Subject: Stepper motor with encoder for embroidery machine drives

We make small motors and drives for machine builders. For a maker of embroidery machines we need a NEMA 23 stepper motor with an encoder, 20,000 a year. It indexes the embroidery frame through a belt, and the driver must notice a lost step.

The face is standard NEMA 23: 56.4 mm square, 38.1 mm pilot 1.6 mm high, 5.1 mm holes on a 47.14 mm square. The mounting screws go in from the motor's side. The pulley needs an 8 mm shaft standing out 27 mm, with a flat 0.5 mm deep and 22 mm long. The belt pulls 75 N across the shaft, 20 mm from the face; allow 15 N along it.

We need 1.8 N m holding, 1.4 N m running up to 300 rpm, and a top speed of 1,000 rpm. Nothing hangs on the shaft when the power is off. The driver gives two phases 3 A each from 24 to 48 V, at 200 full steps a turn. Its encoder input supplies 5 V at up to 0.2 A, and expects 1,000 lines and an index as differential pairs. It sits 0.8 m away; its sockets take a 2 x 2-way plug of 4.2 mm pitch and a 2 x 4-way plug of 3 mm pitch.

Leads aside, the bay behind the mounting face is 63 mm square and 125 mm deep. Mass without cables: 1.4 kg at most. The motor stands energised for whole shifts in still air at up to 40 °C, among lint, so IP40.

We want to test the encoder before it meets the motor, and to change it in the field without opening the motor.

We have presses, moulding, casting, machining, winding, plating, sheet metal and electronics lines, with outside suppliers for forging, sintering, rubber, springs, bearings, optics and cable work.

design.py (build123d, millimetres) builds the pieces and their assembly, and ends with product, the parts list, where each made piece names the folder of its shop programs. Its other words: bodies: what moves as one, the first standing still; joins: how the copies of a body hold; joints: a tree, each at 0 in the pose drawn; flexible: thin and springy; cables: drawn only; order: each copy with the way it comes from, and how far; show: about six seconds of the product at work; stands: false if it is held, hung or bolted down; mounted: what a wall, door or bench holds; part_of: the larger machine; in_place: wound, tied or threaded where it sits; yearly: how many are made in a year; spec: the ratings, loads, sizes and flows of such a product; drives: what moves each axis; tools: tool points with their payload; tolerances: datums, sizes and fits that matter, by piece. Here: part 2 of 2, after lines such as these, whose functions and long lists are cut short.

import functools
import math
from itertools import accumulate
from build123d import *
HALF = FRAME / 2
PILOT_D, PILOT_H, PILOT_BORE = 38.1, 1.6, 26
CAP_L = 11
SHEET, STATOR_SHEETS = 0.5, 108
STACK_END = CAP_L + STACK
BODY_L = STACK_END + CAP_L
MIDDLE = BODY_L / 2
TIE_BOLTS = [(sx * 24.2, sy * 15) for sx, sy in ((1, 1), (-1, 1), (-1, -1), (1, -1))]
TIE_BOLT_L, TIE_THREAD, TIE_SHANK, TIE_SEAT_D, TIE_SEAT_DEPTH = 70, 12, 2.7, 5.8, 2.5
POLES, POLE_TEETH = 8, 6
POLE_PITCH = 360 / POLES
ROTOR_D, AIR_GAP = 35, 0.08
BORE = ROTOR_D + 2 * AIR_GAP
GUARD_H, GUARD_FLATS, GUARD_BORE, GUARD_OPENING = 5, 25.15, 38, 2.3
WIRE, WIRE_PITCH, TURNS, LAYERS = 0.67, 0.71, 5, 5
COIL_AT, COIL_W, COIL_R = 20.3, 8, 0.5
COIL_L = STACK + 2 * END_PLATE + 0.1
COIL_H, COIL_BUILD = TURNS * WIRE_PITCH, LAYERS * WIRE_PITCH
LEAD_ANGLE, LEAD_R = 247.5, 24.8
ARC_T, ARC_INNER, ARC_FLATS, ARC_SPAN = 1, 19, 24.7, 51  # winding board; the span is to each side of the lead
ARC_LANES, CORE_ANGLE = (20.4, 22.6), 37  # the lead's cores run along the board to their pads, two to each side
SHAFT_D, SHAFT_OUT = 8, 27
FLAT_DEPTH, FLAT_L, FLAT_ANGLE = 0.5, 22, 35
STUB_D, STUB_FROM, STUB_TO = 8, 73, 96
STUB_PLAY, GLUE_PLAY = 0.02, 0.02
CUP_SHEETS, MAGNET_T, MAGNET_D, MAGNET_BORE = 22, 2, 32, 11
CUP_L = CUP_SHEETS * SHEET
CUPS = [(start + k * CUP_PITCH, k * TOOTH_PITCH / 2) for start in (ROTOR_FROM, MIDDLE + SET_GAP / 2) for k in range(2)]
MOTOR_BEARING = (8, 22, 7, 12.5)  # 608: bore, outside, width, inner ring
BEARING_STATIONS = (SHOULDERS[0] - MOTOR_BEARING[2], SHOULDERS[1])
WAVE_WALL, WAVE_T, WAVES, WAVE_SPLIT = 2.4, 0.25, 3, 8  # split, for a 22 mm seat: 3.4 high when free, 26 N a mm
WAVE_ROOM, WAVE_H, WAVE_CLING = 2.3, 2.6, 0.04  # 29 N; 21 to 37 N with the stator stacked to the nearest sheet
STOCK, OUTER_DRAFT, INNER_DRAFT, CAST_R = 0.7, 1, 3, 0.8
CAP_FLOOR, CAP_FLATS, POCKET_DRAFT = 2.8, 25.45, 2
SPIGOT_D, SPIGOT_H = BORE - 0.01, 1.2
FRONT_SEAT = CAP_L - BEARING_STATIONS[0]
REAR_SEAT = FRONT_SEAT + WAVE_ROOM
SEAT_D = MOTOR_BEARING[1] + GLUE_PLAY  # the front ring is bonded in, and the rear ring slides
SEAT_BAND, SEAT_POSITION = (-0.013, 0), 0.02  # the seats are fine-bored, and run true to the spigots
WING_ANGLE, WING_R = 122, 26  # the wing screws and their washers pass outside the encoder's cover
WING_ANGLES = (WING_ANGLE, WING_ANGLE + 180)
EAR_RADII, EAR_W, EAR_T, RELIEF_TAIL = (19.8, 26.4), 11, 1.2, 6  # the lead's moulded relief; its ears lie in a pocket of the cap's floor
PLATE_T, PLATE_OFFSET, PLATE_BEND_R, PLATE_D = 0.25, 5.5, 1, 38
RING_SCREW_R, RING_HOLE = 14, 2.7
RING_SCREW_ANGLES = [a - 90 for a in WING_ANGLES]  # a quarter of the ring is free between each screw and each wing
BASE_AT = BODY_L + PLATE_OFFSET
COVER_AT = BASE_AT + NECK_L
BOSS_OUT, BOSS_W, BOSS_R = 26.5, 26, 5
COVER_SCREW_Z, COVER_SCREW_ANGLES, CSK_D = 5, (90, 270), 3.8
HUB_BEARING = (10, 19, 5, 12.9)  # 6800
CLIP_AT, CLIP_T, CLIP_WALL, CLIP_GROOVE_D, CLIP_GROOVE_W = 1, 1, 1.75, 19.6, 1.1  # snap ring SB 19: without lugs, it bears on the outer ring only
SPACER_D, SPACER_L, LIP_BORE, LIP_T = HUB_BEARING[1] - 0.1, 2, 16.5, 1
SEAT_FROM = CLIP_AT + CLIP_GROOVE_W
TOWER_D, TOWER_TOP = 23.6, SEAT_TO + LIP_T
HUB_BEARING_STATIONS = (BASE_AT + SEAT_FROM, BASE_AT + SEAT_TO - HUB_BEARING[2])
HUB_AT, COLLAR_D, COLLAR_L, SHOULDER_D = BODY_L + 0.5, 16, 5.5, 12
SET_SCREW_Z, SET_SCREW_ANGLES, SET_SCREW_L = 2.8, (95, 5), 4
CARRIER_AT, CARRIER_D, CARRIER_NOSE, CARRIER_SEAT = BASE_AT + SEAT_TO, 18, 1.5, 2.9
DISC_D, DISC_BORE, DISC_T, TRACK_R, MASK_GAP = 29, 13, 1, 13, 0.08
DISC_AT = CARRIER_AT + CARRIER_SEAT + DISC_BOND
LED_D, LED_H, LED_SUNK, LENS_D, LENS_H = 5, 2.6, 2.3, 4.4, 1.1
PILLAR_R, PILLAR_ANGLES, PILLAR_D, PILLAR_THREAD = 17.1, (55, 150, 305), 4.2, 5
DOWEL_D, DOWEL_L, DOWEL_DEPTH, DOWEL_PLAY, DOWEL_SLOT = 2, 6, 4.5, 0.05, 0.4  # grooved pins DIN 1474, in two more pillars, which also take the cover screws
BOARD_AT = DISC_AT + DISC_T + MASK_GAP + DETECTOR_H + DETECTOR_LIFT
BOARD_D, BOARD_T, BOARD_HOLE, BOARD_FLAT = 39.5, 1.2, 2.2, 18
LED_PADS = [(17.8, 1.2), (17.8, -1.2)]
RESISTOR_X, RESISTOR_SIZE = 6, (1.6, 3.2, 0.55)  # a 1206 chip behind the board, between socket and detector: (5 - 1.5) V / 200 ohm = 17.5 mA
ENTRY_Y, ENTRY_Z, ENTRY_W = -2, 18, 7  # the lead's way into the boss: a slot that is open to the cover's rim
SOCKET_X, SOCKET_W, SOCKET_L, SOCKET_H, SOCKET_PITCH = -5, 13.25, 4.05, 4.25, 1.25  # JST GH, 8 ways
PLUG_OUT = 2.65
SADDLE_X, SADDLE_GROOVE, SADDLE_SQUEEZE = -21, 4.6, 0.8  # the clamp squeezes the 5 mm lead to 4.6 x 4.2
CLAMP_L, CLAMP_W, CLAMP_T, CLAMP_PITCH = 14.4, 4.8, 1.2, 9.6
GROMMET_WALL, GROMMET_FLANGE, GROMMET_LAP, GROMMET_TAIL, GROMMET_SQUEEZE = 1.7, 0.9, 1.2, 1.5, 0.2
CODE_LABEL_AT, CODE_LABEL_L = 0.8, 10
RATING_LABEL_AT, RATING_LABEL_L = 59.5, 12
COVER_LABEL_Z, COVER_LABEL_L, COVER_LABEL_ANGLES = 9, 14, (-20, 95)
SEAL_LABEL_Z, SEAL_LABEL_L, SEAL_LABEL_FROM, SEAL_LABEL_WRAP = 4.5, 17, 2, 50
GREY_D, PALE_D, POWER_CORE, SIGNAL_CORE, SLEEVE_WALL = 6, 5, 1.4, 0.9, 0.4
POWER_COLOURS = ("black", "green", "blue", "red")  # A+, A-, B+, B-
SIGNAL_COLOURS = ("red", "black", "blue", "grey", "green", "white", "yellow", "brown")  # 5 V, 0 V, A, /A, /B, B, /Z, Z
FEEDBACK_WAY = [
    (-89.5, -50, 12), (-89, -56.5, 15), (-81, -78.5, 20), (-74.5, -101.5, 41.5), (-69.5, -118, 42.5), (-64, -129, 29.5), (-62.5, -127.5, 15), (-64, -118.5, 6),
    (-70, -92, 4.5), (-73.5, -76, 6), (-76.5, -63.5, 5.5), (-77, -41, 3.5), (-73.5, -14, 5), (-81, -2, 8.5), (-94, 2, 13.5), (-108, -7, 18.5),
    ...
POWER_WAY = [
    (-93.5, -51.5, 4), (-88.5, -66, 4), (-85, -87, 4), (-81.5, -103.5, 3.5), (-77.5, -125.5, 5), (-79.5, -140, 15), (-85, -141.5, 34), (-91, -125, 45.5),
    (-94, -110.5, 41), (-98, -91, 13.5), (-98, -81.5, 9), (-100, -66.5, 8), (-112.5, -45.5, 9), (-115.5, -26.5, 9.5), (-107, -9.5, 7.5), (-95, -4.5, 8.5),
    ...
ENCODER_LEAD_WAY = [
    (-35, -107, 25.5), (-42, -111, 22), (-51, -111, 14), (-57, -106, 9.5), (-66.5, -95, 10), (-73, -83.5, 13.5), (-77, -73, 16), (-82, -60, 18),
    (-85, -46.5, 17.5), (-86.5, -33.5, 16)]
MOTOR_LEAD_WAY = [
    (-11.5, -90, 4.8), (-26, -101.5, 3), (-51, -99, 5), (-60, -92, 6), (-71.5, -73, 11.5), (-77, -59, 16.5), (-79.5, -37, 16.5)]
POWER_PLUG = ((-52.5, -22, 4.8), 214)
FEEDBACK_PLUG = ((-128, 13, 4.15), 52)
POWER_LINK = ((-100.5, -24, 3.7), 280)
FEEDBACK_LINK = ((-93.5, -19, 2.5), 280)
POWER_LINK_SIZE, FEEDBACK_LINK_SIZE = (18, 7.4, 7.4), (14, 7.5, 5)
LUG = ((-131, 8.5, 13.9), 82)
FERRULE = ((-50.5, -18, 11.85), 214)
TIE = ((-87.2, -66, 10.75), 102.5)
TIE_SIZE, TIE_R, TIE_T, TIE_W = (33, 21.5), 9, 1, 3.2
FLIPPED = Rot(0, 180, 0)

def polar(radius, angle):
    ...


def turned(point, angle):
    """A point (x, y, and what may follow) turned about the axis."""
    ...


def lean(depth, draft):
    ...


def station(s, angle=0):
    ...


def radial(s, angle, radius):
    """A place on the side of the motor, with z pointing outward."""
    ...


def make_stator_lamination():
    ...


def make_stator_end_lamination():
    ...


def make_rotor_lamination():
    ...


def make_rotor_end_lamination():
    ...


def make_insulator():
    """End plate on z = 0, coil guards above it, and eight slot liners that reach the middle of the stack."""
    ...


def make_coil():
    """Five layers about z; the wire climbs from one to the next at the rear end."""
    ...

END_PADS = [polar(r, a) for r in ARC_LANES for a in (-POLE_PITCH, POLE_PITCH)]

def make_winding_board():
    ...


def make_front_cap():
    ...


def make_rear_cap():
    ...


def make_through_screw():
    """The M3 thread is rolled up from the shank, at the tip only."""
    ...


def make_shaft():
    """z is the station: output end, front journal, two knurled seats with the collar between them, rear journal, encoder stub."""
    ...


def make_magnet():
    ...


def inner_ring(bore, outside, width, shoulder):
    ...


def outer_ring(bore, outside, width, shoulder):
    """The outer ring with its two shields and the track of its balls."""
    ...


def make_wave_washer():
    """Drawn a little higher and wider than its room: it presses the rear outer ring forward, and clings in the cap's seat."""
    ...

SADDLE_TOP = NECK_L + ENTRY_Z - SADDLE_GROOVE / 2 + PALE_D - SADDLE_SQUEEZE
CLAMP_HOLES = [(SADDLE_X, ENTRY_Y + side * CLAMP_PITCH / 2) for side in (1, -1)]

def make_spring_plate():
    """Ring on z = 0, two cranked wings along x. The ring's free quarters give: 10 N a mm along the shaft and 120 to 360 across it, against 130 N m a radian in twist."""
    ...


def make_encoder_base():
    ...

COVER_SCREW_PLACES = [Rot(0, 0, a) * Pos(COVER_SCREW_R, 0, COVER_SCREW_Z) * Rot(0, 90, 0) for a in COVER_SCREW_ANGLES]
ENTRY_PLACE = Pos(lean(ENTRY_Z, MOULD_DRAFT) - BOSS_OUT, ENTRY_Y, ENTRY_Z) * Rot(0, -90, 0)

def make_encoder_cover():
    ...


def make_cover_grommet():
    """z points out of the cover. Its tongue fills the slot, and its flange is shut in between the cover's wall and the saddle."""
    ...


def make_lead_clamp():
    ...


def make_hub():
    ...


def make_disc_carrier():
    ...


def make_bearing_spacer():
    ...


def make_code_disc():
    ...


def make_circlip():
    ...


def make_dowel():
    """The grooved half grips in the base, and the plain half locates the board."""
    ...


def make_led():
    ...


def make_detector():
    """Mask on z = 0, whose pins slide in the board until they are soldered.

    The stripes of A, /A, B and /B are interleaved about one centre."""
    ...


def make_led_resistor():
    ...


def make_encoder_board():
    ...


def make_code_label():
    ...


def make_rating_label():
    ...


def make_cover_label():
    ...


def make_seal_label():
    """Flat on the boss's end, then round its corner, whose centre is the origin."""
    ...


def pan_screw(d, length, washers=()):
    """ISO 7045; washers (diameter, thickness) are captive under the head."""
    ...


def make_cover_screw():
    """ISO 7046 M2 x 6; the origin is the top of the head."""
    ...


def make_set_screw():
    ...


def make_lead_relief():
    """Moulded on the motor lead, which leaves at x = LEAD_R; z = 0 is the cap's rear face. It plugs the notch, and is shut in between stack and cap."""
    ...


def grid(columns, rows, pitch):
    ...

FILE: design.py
def make_socket():
    with BuildPart() as part:
        Box(SOCKET_L, SOCKET_W, SOCKET_H, align=(Align.MIN, Align.CENTER, Align.CENTER))
        Box(SOCKET_L - 1, SOCKET_W - 2, SOCKET_H - 1.2, align=(Align.MIN, Align.CENTER, Align.CENTER), mode=Mode.SUBTRACT)
        with Locations((0, SOCKET_W / 4, SOCKET_H / 2)):
            Box(2, 1.2, 1.2, align=(Align.MIN, Align.CENTER, Align.CENTER), mode=Mode.SUBTRACT)  # keyway
        with Locations((1, 0, SOCKET_H / 2)):
            Box(1.4, 3, 1.2, align=(Align.MIN, Align.CENTER, Align.CENTER), mode=Mode.SUBTRACT)  # the latch's window
    return part.part


def make_board_plug():
    top = SOCKET_H / 2 - 0.6
    with BuildPart() as part:
        Box(PLUG_OUT + SOCKET_L - 1, SOCKET_W - 2, SOCKET_H - 1.2, align=(Align.MIN, Align.CENTER, Align.CENTER))
        with Locations((0, SOCKET_W / 4, top)):
            Box(PLUG_OUT + 2, 1, 0.6, align=(Align.MIN, Align.CENTER, Align.MIN))  # key
        with BuildSketch(Plane.XZ):
            Polygon((PLUG_OUT + 1, top), (PLUG_OUT + 2.3, top), (PLUG_OUT + 1, top + 0.35), align=None)
        extrude(amount=1.4, both=True)
    return part.part


def crimp_housing(columns, pitch, body, nose, width, height, latch):
    """A two-row receptacle with a silo for each contact and a latch on the side that latch (y, z) points to."""
    ways, side = grid(columns, 2, pitch), width / 2 if latch[0] else height / 2
    with BuildPart() as part:
        with BuildSketch(Plane.YZ):
            RectangleRounded(width, height, 0.6)
        extrude(amount=body)
        with BuildSketch(Plane.YZ.offset(body)):
            with Locations(ways):
                RectangleRounded(pitch - 0.4, pitch - 0.4, 0.5)
                Rectangle(pitch / 2, pitch / 2, mode=Mode.SUBTRACT)
        extrude(amount=nose)
        with BuildSketch(Plane(origin=(0, 0, 0), x_dir=(1, 0, 0), z_dir=(0, -latch[1], latch[0]))):
            rise = pitch * 0.85
            Polygon((0, side + rise - 1), (body * 0.45, side + rise - 1), (body * 0.45, side), (body * 0.7, side), (body * 0.7, side + rise - 1.4), (body + nose * 0.2, side + rise - 1.6),
                    (body + nose * 0.2, side + 0.5), (body + nose * 0.4, side + 1), (body + nose * 0.3, side + rise - 0.6), (0, side + rise), align=None)
        extrude(amount=pitch * 0.7, both=True)
    return part.part


def make_power_plug():
    return crimp_housing(2, 4.2, 10, 9.6, 9.6, 9.6, (1, 0))


def make_feedback_plug():
    return crimp_housing(4, 3, 8.5, 5.5, 12.9, 8.3, (0, 1))


def link_half(size, male):
    """One half of an in-line connector pair, keyed by a cut corner; both halves share one origin."""
    length, width, height = size
    y, z, key = width / 2 - 0.8, height / 2 - 0.8, 0.8
    with BuildPart() as part:
        with BuildSketch(Plane.YZ.offset(0 if male else length / 2)):
            RectangleRounded(width, height, 0.5)
        extrude(amount=length / 2)
        with BuildSketch(Plane.YZ.offset(length / 2)):
            Polygon((-y, -z), (y, -z), (y, z - key), (y - key, z), (-y, z), align=None)
        extrude(amount=length / 4, mode=Mode.ADD if male else Mode.SUBTRACT)
    return part.part


def terminal_sleeve(d, length):
    with BuildPart() as part:
        with BuildSketch(Plane.XY):
            Polygon((0, 0.7), (0, d / 2), (length * 0.7, d / 2), (length, d * 0.4), (length, 0.7), align=None)
        revolve(axis=Axis.X)
    return part.part


def make_lug():
    with BuildPart() as part:
        with BuildSketch():
            with Locations((17.5, 0)):
                Circle(3.3)
            with Locations((11, 0)):
                Rectangle(6, 4, align=(Align.MIN, Align.CENTER))
            with Locations((17.5, 0)):
                Circle(1.6, mode=Mode.SUBTRACT)
        extrude(amount=0.4, both=True)
        with BuildSketch(Plane.YZ):
            Circle(0.7)
        extrude(amount=11.5)
    return part.part


def make_ferrule():
    with BuildPart() as part:
        with BuildSketch(Plane.YZ):
            Circle(0.7)
        extrude(amount=13)
    return part.part


def make_cable_tie():
    wide, high = TIE_SIZE
    with BuildPart() as part:
        with BuildSketch(Plane.YZ):
            RectangleRounded(wide, high, TIE_R)
            with Locations((wide / 2 - 2.4, 2.7 - high / 2)):
                RectangleRounded(4, 5, 0.6)  # the head
            RectangleRounded(wide - 2 * TIE_T, high - 2 * TIE_T, TIE_R - TIE_T, mode=Mode.SUBTRACT)
        extrude(amount=TIE_W / 2, both=True)
    return part.part


def on_table(point, heading):
    return Location(point, (0, 0, heading))


def way(points, start=None, end=None):
    """A smooth line through points, with its directions at the ends."""
    points = [Vector(p) for p in points]
    ends = [Vector(d).normalized() for d in (start or points[1] - points[0], end or points[-1] - points[-2])]
    return Edge.make_spline(points, ends, parameters=list(accumulate(((b - a).length for a, b in zip(points, points[1:])), initial=0)), scale=False)


def sleeve(line, d, start, length, wall=SLEEVE_WALL):
    """A sleeve shrunk on a cable; its origin is on the cable, start along it."""
    a = start / line.length
    stretch = way([line @ (a + k * length / 4 / line.length) - line @ a for k in range(5)], line % a, line % min(a + length / line.length, 1))
    with BuildPart() as part:
        with BuildSketch(Plane((0, 0, 0), z_dir=line % a)):
            Circle(d / 2 + wall)
            Circle(d / 2 + 0.05, mode=Mode.SUBTRACT)
        sweep(path=stretch)
    return Pos(line @ a) * part.part


def spot(x, y, s):
    return (station(s) * Pos(x, y, 0)).position


def cable(d, colour, line, step):
    count = max(round(line.length / step), 1)
    return {"d": d, "finish": colour, "through": [["stator", [round(v, 2) for v in line @ (k / count)], [round(v, 3) for v in line % (k / count)]] for k in range(count + 1)]}


def cores(d, colours, line, first, last):
    """Cores that lie side by side along a line, and spread from one pattern (left, up) to another."""
    count, found = max(round(line.length / 7), 1), []
    for colour, a, b in zip(colours, first, last):
        points = []
        for t in (k / count for k in range(count + 1)):
            left = Vector(0, 0, 1).cross(line % t).normalized()
            share = t ** 3 * (4 - 3 * t) if count > 1 else t
            points.append(line @ t + left * (a[0] + (b[0] - a[0]) * share) + (line % t).cross(left) * (a[1] + (b[1] - a[1]) * share))
        found.append(cable(d, f"{colour} plastic", way(points, line % 0, line % 1), 7))
    return found


BACK, FRONT, LEFT, RIGHT, UP = (0, -1, 0), (0, 1, 0), (-1, 0, 0), (1, 0, 0), (0, 0, 1)
ARC_AT = STACK_END + GUARD_H
BOARD_PLUG = (tuple(spot(SOCKET_X - PLUG_OUT, ENTRY_Y, BOARD_AT + BOARD_T + SOCKET_H / 2)), 0)
MOTOR_LEAD = way([*(spot(*polar(LEAD_R, LEAD_ANGLE), BODY_L + s) for s in (0, RELIEF_TAIL)), *MOTOR_LEAD_WAY], BACK)
ENCODER_LEAD = way([*(spot(x, ENTRY_Y, COVER_AT + ENTRY_Z) for x in (SADDLE_X + CLAMP_W / 2 + 0.3, SADDLE_X - CLAMP_W / 2, -BOSS_OUT - GROMMET_TAIL)), *ENCODER_LEAD_WAY], LEFT)
POWER_CABLE, FEEDBACK_CABLE = way(POWER_WAY), way(FEEDBACK_WAY)


def winding_wires():
    """Links from coil to coil over the front end turns, and the four phase ends up to the board."""
    top, middle, wires = MIDDLE - COIL_L / 2 - COIL_BUILD, COIL_AT + COIL_H / 2, []
    for first in (180, 90, 0, 225, 135, 45):
        r = middle + (0.8 if first % 90 else -0.8)
        rises = ((4, 0.3), (24, 0.7), (45, 0.7), (66, 0.7), (86, 0.3))
        wires.append(cable(WIRE, "copper", way([spot(*polar(r, first - a), top - h) for a, h in rises]), 6))
    for pad, pole, side in zip(END_PADS, (180, 270, 225, 315), (1, 1, -1, -1)):
        start = turned((middle, side * (COIL_W / 2 + COIL_BUILD + WIRE / 2)), pole)
        wires.append(cable(WIRE, "copper", way([spot(*start, STACK_END - 1), spot(*turned(pad, LEAD_ANGLE), ARC_AT)], BACK, BACK), 7))
    return wires


def motor_cores():
    """Out of the jacket, and along the winding board to their pads: long enough to be soldered in the open."""
    level, wires = ARC_AT + ARC_T + POWER_CORE / 2, []
    bend, place = BODY_L - level, lambda p, s: spot(*turned(p, LEAD_ANGLE), s)
    for k, colour in enumerate(POWER_COLOURS):
        lane, side = ARC_LANES[k // 2], (-1, 1)[k % 2]
        start = Vector(LEAD_R + (k // 2 - 0.5) * POWER_CORE, side * POWER_CORE / 2)
        ahead = (Vector(polar(lane, side * POLE_PITCH / 2)) - start).normalized()
        turn = [place(tuple(start + ahead * (bend - out))[:2], BODY_L - down) for out, down in (polar(bend, a) for a in (0, 30, 60, 90))]
        run = [place(polar(lane, side * a), level) for a in (POLE_PITCH / 2, CORE_ANGLE)]
        wires.append(cable(POWER_CORE, f"{colour} plastic", way(turn + run, FRONT), 2.5))
    return wires


def harness():
    four, eight = grid(2, 2, POWER_CORE), grid(4, 2, SIGNAL_CORE)
    heading = lambda plug: (*polar(1, plug[1]), 0)
    behind = lambda plug, length: (on_table(*plug) * Pos(length, 0, 0)).position
    to_plug = lambda line, via, plug: way([line @ 1, *via, plug[0]], line % 1, heading(plug))
    to_cable = lambda plug, length, line: way([behind(plug, length), line @ 0], heading(plug), line % 0)
    led_wires = [way([spot(TRACK_R + LED_D / 2 - 0.2, y * 0.6, BASE_AT + TOWER_TOP + LED_H - LED_SUNK), spot(x - 0.6, y, DISC_AT - 0.7), spot(x, y, BOARD_AT)], RIGHT, BACK) for x, y in LED_PADS]
    return [
        *winding_wires(),
        *motor_cores(),
        cable(PALE_D, "#d9d4cc plastic", MOTOR_LEAD, 10),
        *cores(POWER_CORE, POWER_COLOURS, to_plug(MOTOR_LEAD, [(-77.5, -26.5, 18), (-78, -18, 18.5), (-82, -10.5, 17.5), (-89.5, -7, 15), (-96.5, -9.5, 10.5), (-100, -16, 5.5)], POWER_LINK), four, grid(2, 2, 3)),
        *cores(POWER_CORE, POWER_COLOURS, to_cable(POWER_LINK, POWER_LINK_SIZE[0], POWER_CABLE), grid(2, 2, 3), four),
        cable(GREY_D, "#7d7d7b plastic", POWER_CABLE, 12),
        *cores(POWER_CORE, POWER_COLOURS[::-1], to_plug(POWER_CABLE, [(-55, 6, 15.5), (-47.5, -2, 11), (-46, -12.5, 6.5)], POWER_PLUG), four, grid(2, 2, 4.2)),
        cable(1.2, "red plastic", to_plug(POWER_CABLE, [(-55, 5.5, 18), (-47.5, -2, 15), (-46.5, -11.5, 12.5)], FERRULE), 6),
        *[cable(0.5, colour, line, 2) for colour, line in zip(("red plastic", "black plastic"), led_wires)],
        *cores(SIGNAL_CORE, SIGNAL_COLOURS, way([ENCODER_LEAD @ 0, BOARD_PLUG[0]], RIGHT, RIGHT), sorted(grid(2, 4, SIGNAL_CORE), key=lambda p: -p[1]), grid(1, 8, SOCKET_PITCH)[::-1]),
        cable(PALE_D, "#c9c8c4 plastic", ENCODER_LEAD, 10),
        *cores(SIGNAL_CORE, SIGNAL_COLOURS, to_plug(ENCODER_LEAD, [(-88, -26, 16), (-91, -19.5, 13), (-93.5, -14.5, 8.5), (-94.3, -14.3, 4)], FEEDBACK_LINK), eight, grid(4, 2, 1.5)),
        *cores(SIGNAL_CORE, SIGNAL_COLOURS, to_cable(FEEDBACK_LINK, FEEDBACK_LINK_SIZE[0], FEEDBACK_CABLE), grid(4, 2, 1.5), eight),
        cable(GREY_D, "#747472 plastic", FEEDBACK_CABLE, 12),
        *cores(SIGNAL_CORE, SIGNAL_COLOURS, to_plug(FEEDBACK_CABLE, [(-132, -5, 4), (-131.5, 5, 4)], FEEDBACK_PLUG), eight, grid(4, 2, 3)),
        cable(1.2, "black plastic", to_plug(FEEDBACK_CABLE, [(-133, -4, 7.5)], LUG), 6),
    ]


if __name__ == "__main__":
    stator_lamination, rotor_lamination, rotor_end = make_stator_lamination(), make_rotor_lamination(), make_rotor_end_lamination()
    insulator, coil, magnet, dowel = make_insulator(), make_coil(), make_magnet(), make_dowel()
    tie_bolt, wing_screw, ring_screw, board_screw = make_through_screw(), pan_screw(3, 6, ((7, 0.5), (5.4, 0.8))), pan_screw(2.5, 5), pan_screw(2, 5)
    set_screw, cover_screw = make_set_screw(), make_cover_screw()
    assembly = Compound(children=[
        station(CAP_L) * make_front_cap(),  # Front cap-1
        *[station(CAP_L + k * SHEET) * stator_lamination for k in range(STATOR_SHEETS - 1)],  # Stator lamination
        station(STACK_END - SHEET) * make_stator_end_lamination(),  # Stator end lamination-1
        *[place * insulator for place in (station(CAP_L) * FLIPPED, station(STACK_END))],  # Insulator
        *[radial(MIDDLE, k * POLE_PITCH, COIL_AT) * coil for k in range(POLES)],  # Coil
        station(ARC_AT, LEAD_ANGLE) * make_winding_board(),  # Winding board-1
        station(STACK_END) * FLIPPED * make_rear_cap(),  # Rear cap-1
        station(BODY_L, LEAD_ANGLE) * make_lead_relief(),  # Lead relief-1
        *[station(BODY_L - TIE_SEAT_DEPTH) * Pos(x, y, 0) * tie_bolt for x, y in TIE_BOLTS],  # Through screw
        station(0, FLAT_ANGLE) * make_shaft(),  # Shaft-1
        *[station(s + k * SHEET, a) * rotor_lamination for s, a in CUPS for k in range(CUP_SHEETS - 1)],  # Rotor lamination
        *[station(s + CUP_L - SHEET, a) * rotor_end for s, a in CUPS],  # Rotor end lamination
        *[station(s + CUP_L) * magnet for s, _ in CUPS[::2]],  # Magnet
        *[station(s) * inner_ring(*MOTOR_BEARING) for s in BEARING_STATIONS],  # Motor bearing inner
        *[station(s) * outer_ring(*MOTOR_BEARING) for s in BEARING_STATIONS],  # Motor bearing outer
        station(STACK_END + REAR_SEAT - WAVE_ROOM / 2) * make_wave_washer(),  # Wave washer-1
        station(BASE_AT, WING_ANGLE) * FLIPPED * make_spring_plate(),  # Spring plate-1
        *[station(BODY_L + PLATE_T, a) * Pos(WING_R, 0, 0) * wing_screw for a in WING_ANGLES],  # Wing screw
        *[station(BASE_AT - PLATE_T, a) * Pos(RING_SCREW_R, 0, 0) * FLIPPED * ring_screw for a in RING_SCREW_ANGLES],  # Ring screw
        station(BASE_AT) * make_encoder_base(),  # Encoder base-1
        *[station(s) * inner_ring(*HUB_BEARING) for s in HUB_BEARING_STATIONS],  # Hub bearing inner
        *[station(s) * outer_ring(*HUB_BEARING) for s in HUB_BEARING_STATIONS],  # Hub bearing outer
        station(HUB_BEARING_STATIONS[1] - SPACER_L) * make_bearing_spacer(),  # Bearing spacer-1
        station(BASE_AT + SEAT_FROM - CLIP_T) * make_circlip(),  # Circlip-1
        station(HUB_AT) * make_hub(),  # Hub-1
        *[radial(HUB_AT + SET_SCREW_Z, a, (STUB_D - STUB_PLAY) / 2 + SET_SCREW_L) * set_screw for a in SET_SCREW_ANGLES],  # Set screw
        station(CARRIER_AT) * make_disc_carrier(),  # Disc carrier-1
        station(DISC_AT) * make_code_disc(),  # Code disc-1
        station(BASE_AT + TOWER_TOP - LED_SUNK) * Pos(TRACK_R, 0, 0) * make_led(),  # LED-1
        station(DISC_AT + DISC_T + MASK_GAP) * Pos(TRACK_R, 0, 0) * make_detector(),  # Detector-1
        *[station(BOARD_AT - DOWEL_DEPTH, a) * Pos(PILLAR_R, 0, 0) * dowel for a in COVER_SCREW_ANGLES],  # Board dowel
        station(BOARD_AT) * make_encoder_board(),  # Encoder board-1
        station(BOARD_AT + BOARD_T) * Pos(RESISTOR_X, 0, 0) * make_led_resistor(),  # LED resistor-1
        *[station(BOARD_AT + BOARD_T, a) * Pos(PILLAR_R, 0, 0) * board_screw for a in PILLAR_ANGLES],  # Board screw
        station(BOARD_AT + BOARD_T + SOCKET_H / 2) * Pos(SOCKET_X, ENTRY_Y, 0) * make_socket(),  # Board socket-1
        station(BOARD_AT + BOARD_T + SOCKET_H / 2) * Pos(SOCKET_X - PLUG_OUT, ENTRY_Y, 0) * make_board_plug(),  # Board plug-1
        station(COVER_AT) * make_encoder_cover(),  # Encoder cover-1
        station(COVER_AT) * ENTRY_PLACE * make_cover_grommet(),  # Cover grommet-1
        station(BASE_AT + SADDLE_TOP) * Location((SADDLE_X, ENTRY_Y, 0), (0, 0, 90)) * make_lead_clamp(),  # Lead clamp-1
        *[station(BASE_AT + SADDLE_TOP + CLAMP_T) * Pos(x, y, 0) * board_screw for x, y in CLAMP_HOLES],  # Clamp screw
        *[station(COVER_AT) * place * cover_screw for place in COVER_SCREW_PLACES],  # Cover screw
        radial(CODE_LABEL_AT + CODE_LABEL_L / 2, 90, HALF - lean(STOCK + CODE_LABEL_AT + CODE_LABEL_L / 2, OUTER_DRAFT)) * Rot(-OUTER_DRAFT, 0, 0) * make_code_label(),  # Code label-1
        radial(RATING_LABEL_AT + RATING_LABEL_L / 2, 90, HALF) * make_rating_label(),  # Rating label-1
        station(COVER_AT + COVER_LABEL_Z, COVER_LABEL_ANGLES[0]) * make_cover_label(),  # Cover label-1
        station(COVER_AT + SEAL_LABEL_Z) * Pos(BOSS_R - BOSS_OUT, BOSS_W / 2 - BOSS_R, 0) * make_seal_label(),  # Seal label-1
        on_table(*POWER_LINK) * link_half(POWER_LINK_SIZE, True),  # Power link plug-1
        on_table(*POWER_LINK) * link_half(POWER_LINK_SIZE, False),  # Power link socket-1
        on_table(*FEEDBACK_LINK) * link_half(FEEDBACK_LINK_SIZE, True),  # Feedback link plug-1
        on_table(*FEEDBACK_LINK) * link_half(FEEDBACK_LINK_SIZE, False),  # Feedback link socket-1
        on_table(*POWER_PLUG) * make_power_plug(),  # Power plug-1
        on_table(*FEEDBACK_PLUG) * make_feedback_plug(),  # Feedback plug-1
        on_table(*LUG) * make_lug(),  # Shield lug-1
        on_table(*LUG) * terminal_sleeve(6, 11),  # Shield lug sleeve-1
        on_table(*FERRULE) * make_ferrule(),  # Drain ferrule-1
        on_table(*FERRULE) * terminal_sleeve(4.5, 12),  # Drain ferrule sleeve-1
        sleeve(MOTOR_LEAD, PALE_D, MOTOR_LEAD.length - 13, 13),  # Motor lead sleeve-1
        sleeve(ENCODER_LEAD, PALE_D, ENCODER_LEAD.length - 17, 17),  # Encoder lead sleeve-1
        sleeve(FEEDBACK_CABLE, GREY_D, 20, 20),  # Feedback inner sleeve-1
        sleeve(FEEDBACK_CABLE, GREY_D, FEEDBACK_CABLE.length - 17, 17),  # Feedback end sleeve-1
        sleeve(FEEDBACK_CABLE, GREY_D, FEEDBACK_CABLE.length - 68, 4),  # Feedback marker-1
        sleeve(POWER_CABLE, GREY_D, POWER_CABLE.length - 95, 29),  # Power marker-1
        on_table(*TIE) * make_cable_tie(),  # Cable tie-1
    ])


def copies(piece, first, last=None):
    return [f"{piece}-{k}" for k in (range(first, last + 1) if last else range(1, first + 1))]


def put(what, side, travel):
    return {"put": what if isinstance(what, list) else [what], "from": list(side), "travel": travel}


def stacked(sheets):
    return [{"put": sheets[:1]}, *[put(sheet, BACK, 2) for sheet in sheets[1:]]]


def outward(angle):
    x, z = polar(1, angle)
    return (x, 0, z)


def thread(d, pitch, start, end):
    return [{"male": True, "d": d, "pitch": pitch, "from": [0, 0, start], "to": [0, 0, end]}]


STATOR = [*copies("Stator lamination", STATOR_SHEETS - 1), "Stator end lamination-1"]
CUP_STACKS = [[*copies("Rotor lamination", k * (CUP_SHEETS - 1) + 1, (k + 1) * (CUP_SHEETS - 1)), f"Rotor end lamination-{k + 1}"] for k in range(4)]
ROTOR_SHEETS = [sheet for cup in CUP_STACKS for sheet in cup]
SLEEVES = ["Motor lead sleeve-1", "Encoder lead sleeve-1", "Feedback inner sleeve-1", "Feedback end sleeve-1", "Feedback marker-1", "Power marker-1"]
LAMINATION = "electrical steel M400-50A"
SPIGOT_SPOT = [SPIGOT_D / 2, 0, SPIGOT_H / 3]
CAP_FITS = {"datums": [[(CAP_FLATS + HALF) / 2, 0, 0], SPIGOT_SPOT],
            "features": [{"at": [0, 0, SPIGOT_H / 3], "d": SPIGOT_D, "size": "js6"}, {"at": [SEAT_D / 2, 0, -FRONT_SEAT / 2], "size": list(SEAT_BAND), "position": SEAT_POSITION}]}
PILOT_FIT = {"at": [PILOT_D / 2, 0, -CAP_L - PILOT_H / 3], "size": "h8", "position": SEAT_POSITION}  # the NEMA 23 pilot runs true to the shaft

product = {
    "name": "NEMA 23 stepper motor with hollow-shaft encoder",
    "yearly": 20000,
    "part_of": "embroidery machine",
    "pieces": {
        "Front cap": {"folder": "front_cap", "material": "aluminium A380", "finish": "#26262a paint",
                      "threads": [{"male": False, "d": 3, "pitch": 0.5, "from": [x, y, 0], "to": [x, y, -CAP_L]} for x, y in TIE_BOLTS]},
        "Rear cap": {"folder": "rear_cap", "material": "aluminium A380", "finish": "#26262a paint"},
        # the bore is honed and the outside painted on the finished stack, not sheet by sheet; the rotor is ground on its shaft
        "Stator lamination": {"folder": "stator_lamination", "material": LAMINATION, "finish": "#2b2a2b paint"},
        "Stator end lamination": {"folder": "stator_end_lamination", "material": LAMINATION, "finish": "#2b2a2b paint"},
        "Insulator": {"folder": "insulator", "material": "PA6-GF30", "finish": "white plastic"},
        "Coil": {"bought": f"enamelled copper wire {WIRE} mm, class F (155 C), {TURNS * LAYERS} turns, 3 A", "material": "copper", "finish": "copper", "flexible": True, "grams": 10.8},
        "Winding board": {"folder": "winding_board", "material": "FR4", "finish": "green plastic"},
        "Through screw": {"folder": "through_screw", "material": "cold-heading steel C10C", "finish": "zinc steel", "threads": thread(3, 0.5, TIE_THREAD - TIE_BOLT_L, -TIE_BOLT_L)},
        "Shaft": {"folder": "shaft", "material": "stainless steel 303", "finish": "stainless steel"},
        "Rotor lamination": {"folder": "rotor_lamination", "material": LAMINATION, "finish": "steel"},
        "Rotor end lamination": {"folder": "rotor_end_lamination", "material": LAMINATION, "finish": "steel"},
        "Spring plate": {"folder": "spring_plate", "material": "stainless spring steel 301", "finish": "stainless steel"},
        "Encoder base": {"folder": "encoder_base", "material": "aluminium A380", "finish": "aluminium"},
        "Hub": {"folder": "hub", "material": "stainless steel 303", "finish": "stainless steel"},
        "Bearing spacer": {"folder": "bearing_spacer", "material": "aluminium 6061-T6", "finish": "aluminium"},
        "Disc carrier": {"folder": "disc_carrier", "material": "aluminium 6061-T6", "finish": "aluminium"},
        "Encoder board": {"folder": "encoder_board", "material": "FR4", "finish": "green plastic"},
        "Encoder cover": {"folder": "encoder_cover", "material": "PC-ABS", "finish": "#1553a8 plastic"},
        "Cover grommet": {"folder": "cover_grommet", "material": "rubber NBR", "finish": "black rubber"},
        "Lead clamp": {"folder": "lead_clamp", "material": "galvanised steel DX51D", "finish": "zinc steel"},
        "Code label": {"folder": "code_label", "material": "PET", "finish": "#c9c9c6 plastic"},
        "Rating label": {"folder": "rating_label", "material": "PET", "finish": "#c9c9c6 plastic"},
        "Cover label": {"folder": "cover_label", "material": "PET", "finish": "white plastic"},
        "Seal label": {"folder": "seal_label", "material": "PET", "finish": "#b0483f plastic"},
        "Magnet": {"bought": f"NdFeB N38SH ring magnet {MAGNET_D} x {MAGNET_BORE} x {MAGNET_T}, axial, supplied unmagnetised", "material": "steel", "finish": "nickel", "grams": 10.6},
        "Motor bearing inner": {"bought": "BEARING 608"},
        "Motor bearing outer": {"bought": "BEARING 608"},
        "Hub bearing inner": {"bought": "BEARING 6800"},
        "Hub bearing outer": {"bought": "BEARING 6800"},
        "Wave washer": {"bought": f"split bearing preload wave washer for a 22 mm bore, {WAVE_WALL} x {WAVE_T}, 29 N at {WAVE_ROOM} mm", "material": "spring steel", "finish": "blackened steel", "flexible": True},
        "Circlip": {"bought": "circlip without lugs for a 19 mm bore, SB 19", "material": "spring steel", "finish": "blackened steel", "flexible": True},
        "Wing screw": {"bought": "pan head screw M3 x 6 with captive spring and plain washers", "material": "steel", "finish": "brass", "threads": thread(3, 0.5, 0, -4.7)},
        "Ring screw": {"bought": "ISO7045 M2.5x5", "material": "steel", "finish": "brass"},
        "Board screw": {"bought": "ISO7045 M2x5", "finish": "zinc steel"},
        "Clamp screw": {"bought": "ISO7045 M2x5", "finish": "zinc steel"},
        "Board dowel": {"bought": f"half-length grooved pin DIN 1474 {DOWEL_D} x {DOWEL_L}", "material": "steel", "finish": "steel"},
        "Cover screw": {"bought": "ISO 7046 countersunk screw M2 x 6 with nylon locking patch", "material": "steel", "finish": "brass", "threads": thread(2, 0.4, -1, -6)},
        "Set screw": {"bought": f"ISO4026 M3x{SET_SCREW_L}", "finish": "blackened steel"},
        "Code disc": {"bought": "glass code disc 29 x 13 x 1, 1000 lines and index", "material": "glass", "finish": "clear"},
        "LED": {"bought": f"infrared encoder LED 850 nm 1.5 V 20 mA, collimated beam {LENS_D} mm, with leads", "material": "PC", "finish": "clear", "grams": 0.1},
        "LED resistor": {"bought": "chip resistor 1206, 200 ohm, 0.25 W", "material": "glass", "finish": "black plastic", "grams": 0.01},
        "Detector": {"bought": "phased photodetector array 5 V with 1000-line mask, six outputs, field 2.4 x 1.6, height 2 +-0.03", "material": "PC", "finish": "black plastic", "grams": 0.3},
        "Board socket": {"bought": "JST GH 8-way side-entry header, 1 A", "material": "PA6", "finish": "#e6dfc8 plastic"},
        "Board plug": {"bought": "JST GH 8-way latching crimp plug, 1 A", "material": "PA6", "finish": "white plastic"},
        "Lead relief": {"bought": "slide-in strain relief, moulded on the ready-made 5 mm motor lead", "material": "TPU", "finish": "black rubber"},
        "Power link plug": {"bought": "in-line connector, 4 ways, 3 mm pitch, 5 A", "material": "PA6", "finish": "black plastic"},
        "Power link socket": {"bought": "in-line connector, 4 ways, 3 mm pitch, 5 A", "material": "PA6", "finish": "black plastic"},
        "Feedback link plug": {"bought": "in-line connector, 8 ways, 1.5 mm pitch, 1 A", "material": "PA6", "finish": "#c9bfa5 plastic"},
        "Feedback link socket": {"bought": "in-line connector, 8 ways, 1.5 mm pitch, 1 A", "material": "PA6", "finish": "#c9bfa5 plastic"},
        "Power plug": {"bought": "latching crimp plug, 2 x 2 ways, 4.2 mm pitch, 9 A", "material": "PA6", "finish": "black plastic"},
        "Feedback plug": {"bought": "latching crimp plug, 2 x 4 ways, 3 mm pitch, 5 A", "material": "PA6", "finish": "black plastic"},

        "Shield lug": {"bought": "insulated ring terminal, red, 3.2 mm eye", "material": "copper", "finish": "tin"},
        "Shield lug sleeve": {"bought": "insulated ring terminal, red, 3.2 mm eye", "material": "PVC", "finish": "#b5202e plastic"},
        "Drain ferrule": {"bought": "insulated pin terminal, yellow", "material": "copper", "finish": "tin"},
        "Drain ferrule sleeve": {"bought": "insulated pin terminal, yellow", "material": "PVC", "finish": "#d9c414 plastic"},
        **{name[:-2]: {"bought": "heat-shrink sleeve, black", "material": "PVC", "finish": "black rubber", "flexible": True} for name in SLEEVES[:4]},
        **{name[:-2]: {"bought": "heat-shrink cable marker, white", "material": "PVC", "finish": "white plastic", "flexible": True} for name in SLEEVES[4:]},
        "Cable tie": {"bought": "cable tie 3.2 x 120", "material": "PA6", "finish": "white plastic"},
    },
    "tolerances": {  # the fits that centre the rotor in the air gap, and the shaft in the host
        "Front cap": {**CAP_FITS, "features": [*CAP_FITS["features"], PILOT_FIT]},
        "Rear cap": CAP_FITS,
        **{sheet: {"features": [{"at": [0, 0, SHEET / 2], "d": d, "size": band}]}
           for stack, d, band in (("Stator", BORE, "H6"), ("Rotor", ROTOR_D, "h6")) for sheet in (f"{stack} lamination", f"{stack} end lamination")},
    },
    "bodies": {
        "stator": ["Front cap-1"],  # with it count the encoder's case, which floats on the spring plate, and the harness, which hangs on its two leads
        "rotor": ["Shaft-1", *ROTOR_SHEETS, *copies("Magnet", 2), *copies("Motor bearing inner", 2),
                  "Hub-1", *copies("Set screw", 2), *copies("Hub bearing inner", 2), "Disc carrier-1", "Code disc-1"],
    },
    "joins": [  # each sheet's pegs are also pressed into the next sheet, in the die; the through screws clamp the stator between the caps
        *[[sheet, "Shaft-1", "press"] for sheet in ROTOR_SHEETS],
        *[[f"Magnet-{k + 1}", f"Rotor end lamination-{2 * k + 1}", "glue"] for k in range(2)],
        *[[ring_, "Shaft-1", "press"] for ring_ in copies("Motor bearing inner", 2)],
        ["Motor bearing outer-1", "Front cap-1", "glue"],
        *[[screw, "Front cap-1", "glue"] for screw in copies("Through screw", 4)],  # medium thread locker, here and on the next two lines
        *[[screw, "Encoder base-1", "glue"] for screw in copies("Ring screw", 2) + copies("Board screw", 3) + copies("Clamp screw", 2)],
        *[[screw, "Hub-1", "glue"] for screw in copies("Set screw", 2)],
        *[[coil_, "Insulator-1", "tie"] for coil_ in copies("Coil", POLES)],
        ["Winding board-1", "Insulator-2", "glue"],
        *[[ring_, "Hub-1", "glue"] for ring_ in copies("Hub bearing inner", 2)],
        *[[ring_, "Encoder base-1", "glue"] for ring_ in copies("Hub bearing outer", 2)],
        ["Circlip-1", "Encoder base-1", "snap"],
        ["Disc carrier-1", "Hub-1", "glue"],
        ["Code disc-1", "Disc carrier-1", "glue"],
        ["LED-1", "Encoder base-1", "glue"],
        *[[pin, "Encoder base-1", "press"] for pin in copies("Board dowel", 2)],
        ["Detector-1", "Encoder board-1", "solder"],
        ["LED resistor-1", "Encoder board-1", "solder"],
        ["Board socket-1", "Encoder board-1", "solder"],
        ["Board plug-1", "Board socket-1", "snap"],  # plugs, terminals and sleeves are crimped or shrunk on their cables, with no join here
        ["Code label-1", "Front cap-1", "glue"],
        ["Rating label-1", "Rear cap-1", "glue"],
        ["Cover label-1", "Encoder cover-1", "glue"],
        ["Seal label-1", "Encoder cover-1", "glue"],
    ],
    "joints": [{"name": "shaft", "type": "hinge", "on": "stator", "moves": "rotor", "at": [0, -MIDDLE, HALF], "axis": list(FRONT)}],
    # all eight coils and both magnets drive it; peak is the holding torque, and rated holds to about 300 rpm and falls toward the top speed
    "drives": [{"joint": "shaft", "by": ["Coil-1", "Magnet-1"], "rated": 1.4, "peak": 1.8, "speed": 6000, "brake": False}],
    "tools": [{"on": "Shaft-1", "at": [0, 20, HALF], "payload_kg": 7.6}],  # no payload, but a belt's pull of 75 N across the shaft, 20 mm from the flange
    # Rail 1: the host's chopper driver, 24 to 48 V, 3 A a phase: power plug, grey cable, in-line connector, motor lead (4 x 0.5 mm2), winding board, phases A and B.
    # Rail 2: the driver's 5 V, 0.2 A: feedback plug, grey cable, in-line connector, encoder lead (8 x 0.14 mm2), encoder board, LED (through its resistor) and detector.
    # A, B and Z return to the driver's encoder input as pairs in the same cable. The two screens end on the lug and the ferrule.
    # There is no brake, fan or stop button: the host stops the motor by cutting the driver's supply.
    "cables": harness(),
    "order": [
        # stacked to height in the die; its bore is then honed to size and its outside painted, in one piece
        {"group": "honed stack", "steps": stacked(STATOR)},
        {"group": "stator", "steps": [
            {"put": ["@honed stack"]},
            put("Insulator-1", FRONT, 30), put("Insulator-2", BACK, 30),
            {"put": copies("Coil", POLES), "in_place": "wound"},
            put("Winding board-1", BACK, 5)]},
        *[{"group": f"cup {k + 1}", "steps": stacked(cup)} for k, cup in enumerate(CUP_STACKS)],
        # a fixture clocks each cup by its teeth while it is pressed home; the teeth are then ground to size between the shaft's centres
        {"group": "ground core", "steps": [
            {"put": ["Shaft-1"]},
            put("@cup 2", FRONT, 70), put("Magnet-1", FRONT, 56), put("@cup 1", FRONT, 56),
            put("@cup 3", BACK, 60), put("Magnet-2", BACK, 48), put("@cup 4", BACK, 48)]},
        {"group": "rotor", "steps": [
            {"put": ["@ground core"]},
            put(["Motor bearing inner-1", "Motor bearing outer-1"], FRONT, 40),
            put(["Motor bearing inner-2", "Motor bearing outer-2"], BACK, 32)]},
        {"group": "rear end", "steps": [{"put": ["Rear cap-1"]}, put("Wave washer-1", FRONT, 12)]},
        # the detector's pins are only pushed through here; a strip of tape holds it until the board is screwed down
        {"group": "board", "steps": [{"put": ["Encoder board-1"]}, put(["Board socket-1", "LED resistor-1"], BACK, 5), put("Detector-1", FRONT, 5)]},
        {"group": "spindle", "steps": [  # a weight on the disc carrier preloads the bearings while their bonds cure
            {"put": ["Encoder base-1"]},
            put(copies("Board dowel", 2), BACK, 6),
            put(["Hub bearing inner-2", "Hub bearing outer-2"], FRONT, 16), put("Bearing spacer-1", FRONT, 12),
            put(["Hub bearing inner-1", "Hub bearing outer-1"], FRONT, 10), put("Circlip-1", FRONT, 4), put("Hub-1", FRONT, 20),
            put("LED-1", BACK, 10), put("Disc carrier-1", BACK, 10)]},
        # the disc lies on wet adhesive: a gauge on the pillars sets its height within 0.01, it is nudged under a camera
        # until its track runs true within 0.005 as the hub turns, and ultraviolet light then cures the bond
        {"group": "spindle with centred disc", "steps": [{"put": ["@spindle"]}, put("Code disc-1", BACK, 10)]},
        # a 0.08 shim lies on the disc: the detector is let down on it, soldered from behind the board, and the shim is drawn out sideways
        {"group": "optics with shimmed mask", "steps": [{"put": ["@spindle with centred disc"]}, put("@board", BACK, 8), put(copies("Board screw", 3), BACK, 8)]},
        {"group": "encoder", "steps": [  # the lead comes with grommet and plug on it; the encoder is closed and tested before it meets the motor
            {"put": ["@optics with shimmed mask"]},
            put("Board plug-1", LEFT, 4), put("Cover grommet-1", BACK, 20), put("Lead clamp-1", BACK, 5), put(copies("Clamp screw", 2), BACK, 8),
            put("Encoder cover-1", BACK, 25),
            *[put(f"Cover screw-{k + 1}", outward(a), 8) for k, a in enumerate(COVER_SCREW_ANGLES)],
            put("Spring plate-1", FRONT, 8), put(copies("Ring screw", 2), FRONT, 10)]},
        {"put": ["Front cap-1"]},  # in a square nest, which clocks both caps and the stack by their flat sides
        put("@stator", BACK, 10),
        put("Lead relief-1", BACK, 10),  # its cores are soldered in the open; the lead hangs out sideways while the cap's notch comes down over the relief
        put("@rotor", BACK, 105), put("@rear end", BACK, 34),
        put(copies("Through screw", 4), BACK, 75),  # one axial pulse then magnetises both rings in the closed motor
        put("@encoder", BACK, 20), put(copies("Wing screw", 2), BACK, 40),
        *[put(f"Set screw-{k + 1}", outward(a), 28) for k, a in enumerate(SET_SCREW_ANGLES)],
        put(["Code label-1", "Rating label-1"], UP, 5), put("Cover label-1", outward(sum(COVER_LABEL_ANGLES) / 2), 15), put("Seal label-1", LEFT, 8),
        # connectors and terminals are crimped on their cables beforehand, and laid out with them
        put(["Power link plug-1", "Power link socket-1"], UP, 20), put(["Feedback link plug-1", "Feedback link socket-1"], UP, 20),
        put(["Power plug-1", "Feedback plug-1"], UP, 20),
        put(["Shield lug-1", "Shield lug sleeve-1"], UP, 20), put(["Drain ferrule-1", "Drain ferrule sleeve-1"], UP, 20),
        {"put": SLEEVES, "in_place": "threaded"},
        {"put": ["Cable tie-1"], "in_place": "tied"},
    ],
    "show": [{"move": {"shaft": 90}, "seconds": 0.6}, {"move": {"shaft": 180}, "seconds": 0.6}, {"move": {"shaft": 900}, "seconds": 2.4, "steady": True}, {"move": {"shaft": 0}, "seconds": 2.4}],
    "stands": False,
    "mounted": ["Front cap-1"],
    "spec": {
        "grams": 1200,
        "volts": 48, "watts": 12, "ip": 40,
        "mates": [["Front cap-1", "NEMA 23"]],
        "loads": [{"on": "Shaft-1", "newtons": 75, "way": [0, 0, -1], "at": [0, 20, HALF]}, {"on": "Shaft-1", "newtons": 15, "way": list(BACK), "at": [0, SHAFT_OUT, HALF]},
                  {"joint": "shaft", "newton_metres": 1.8}],
    },
}
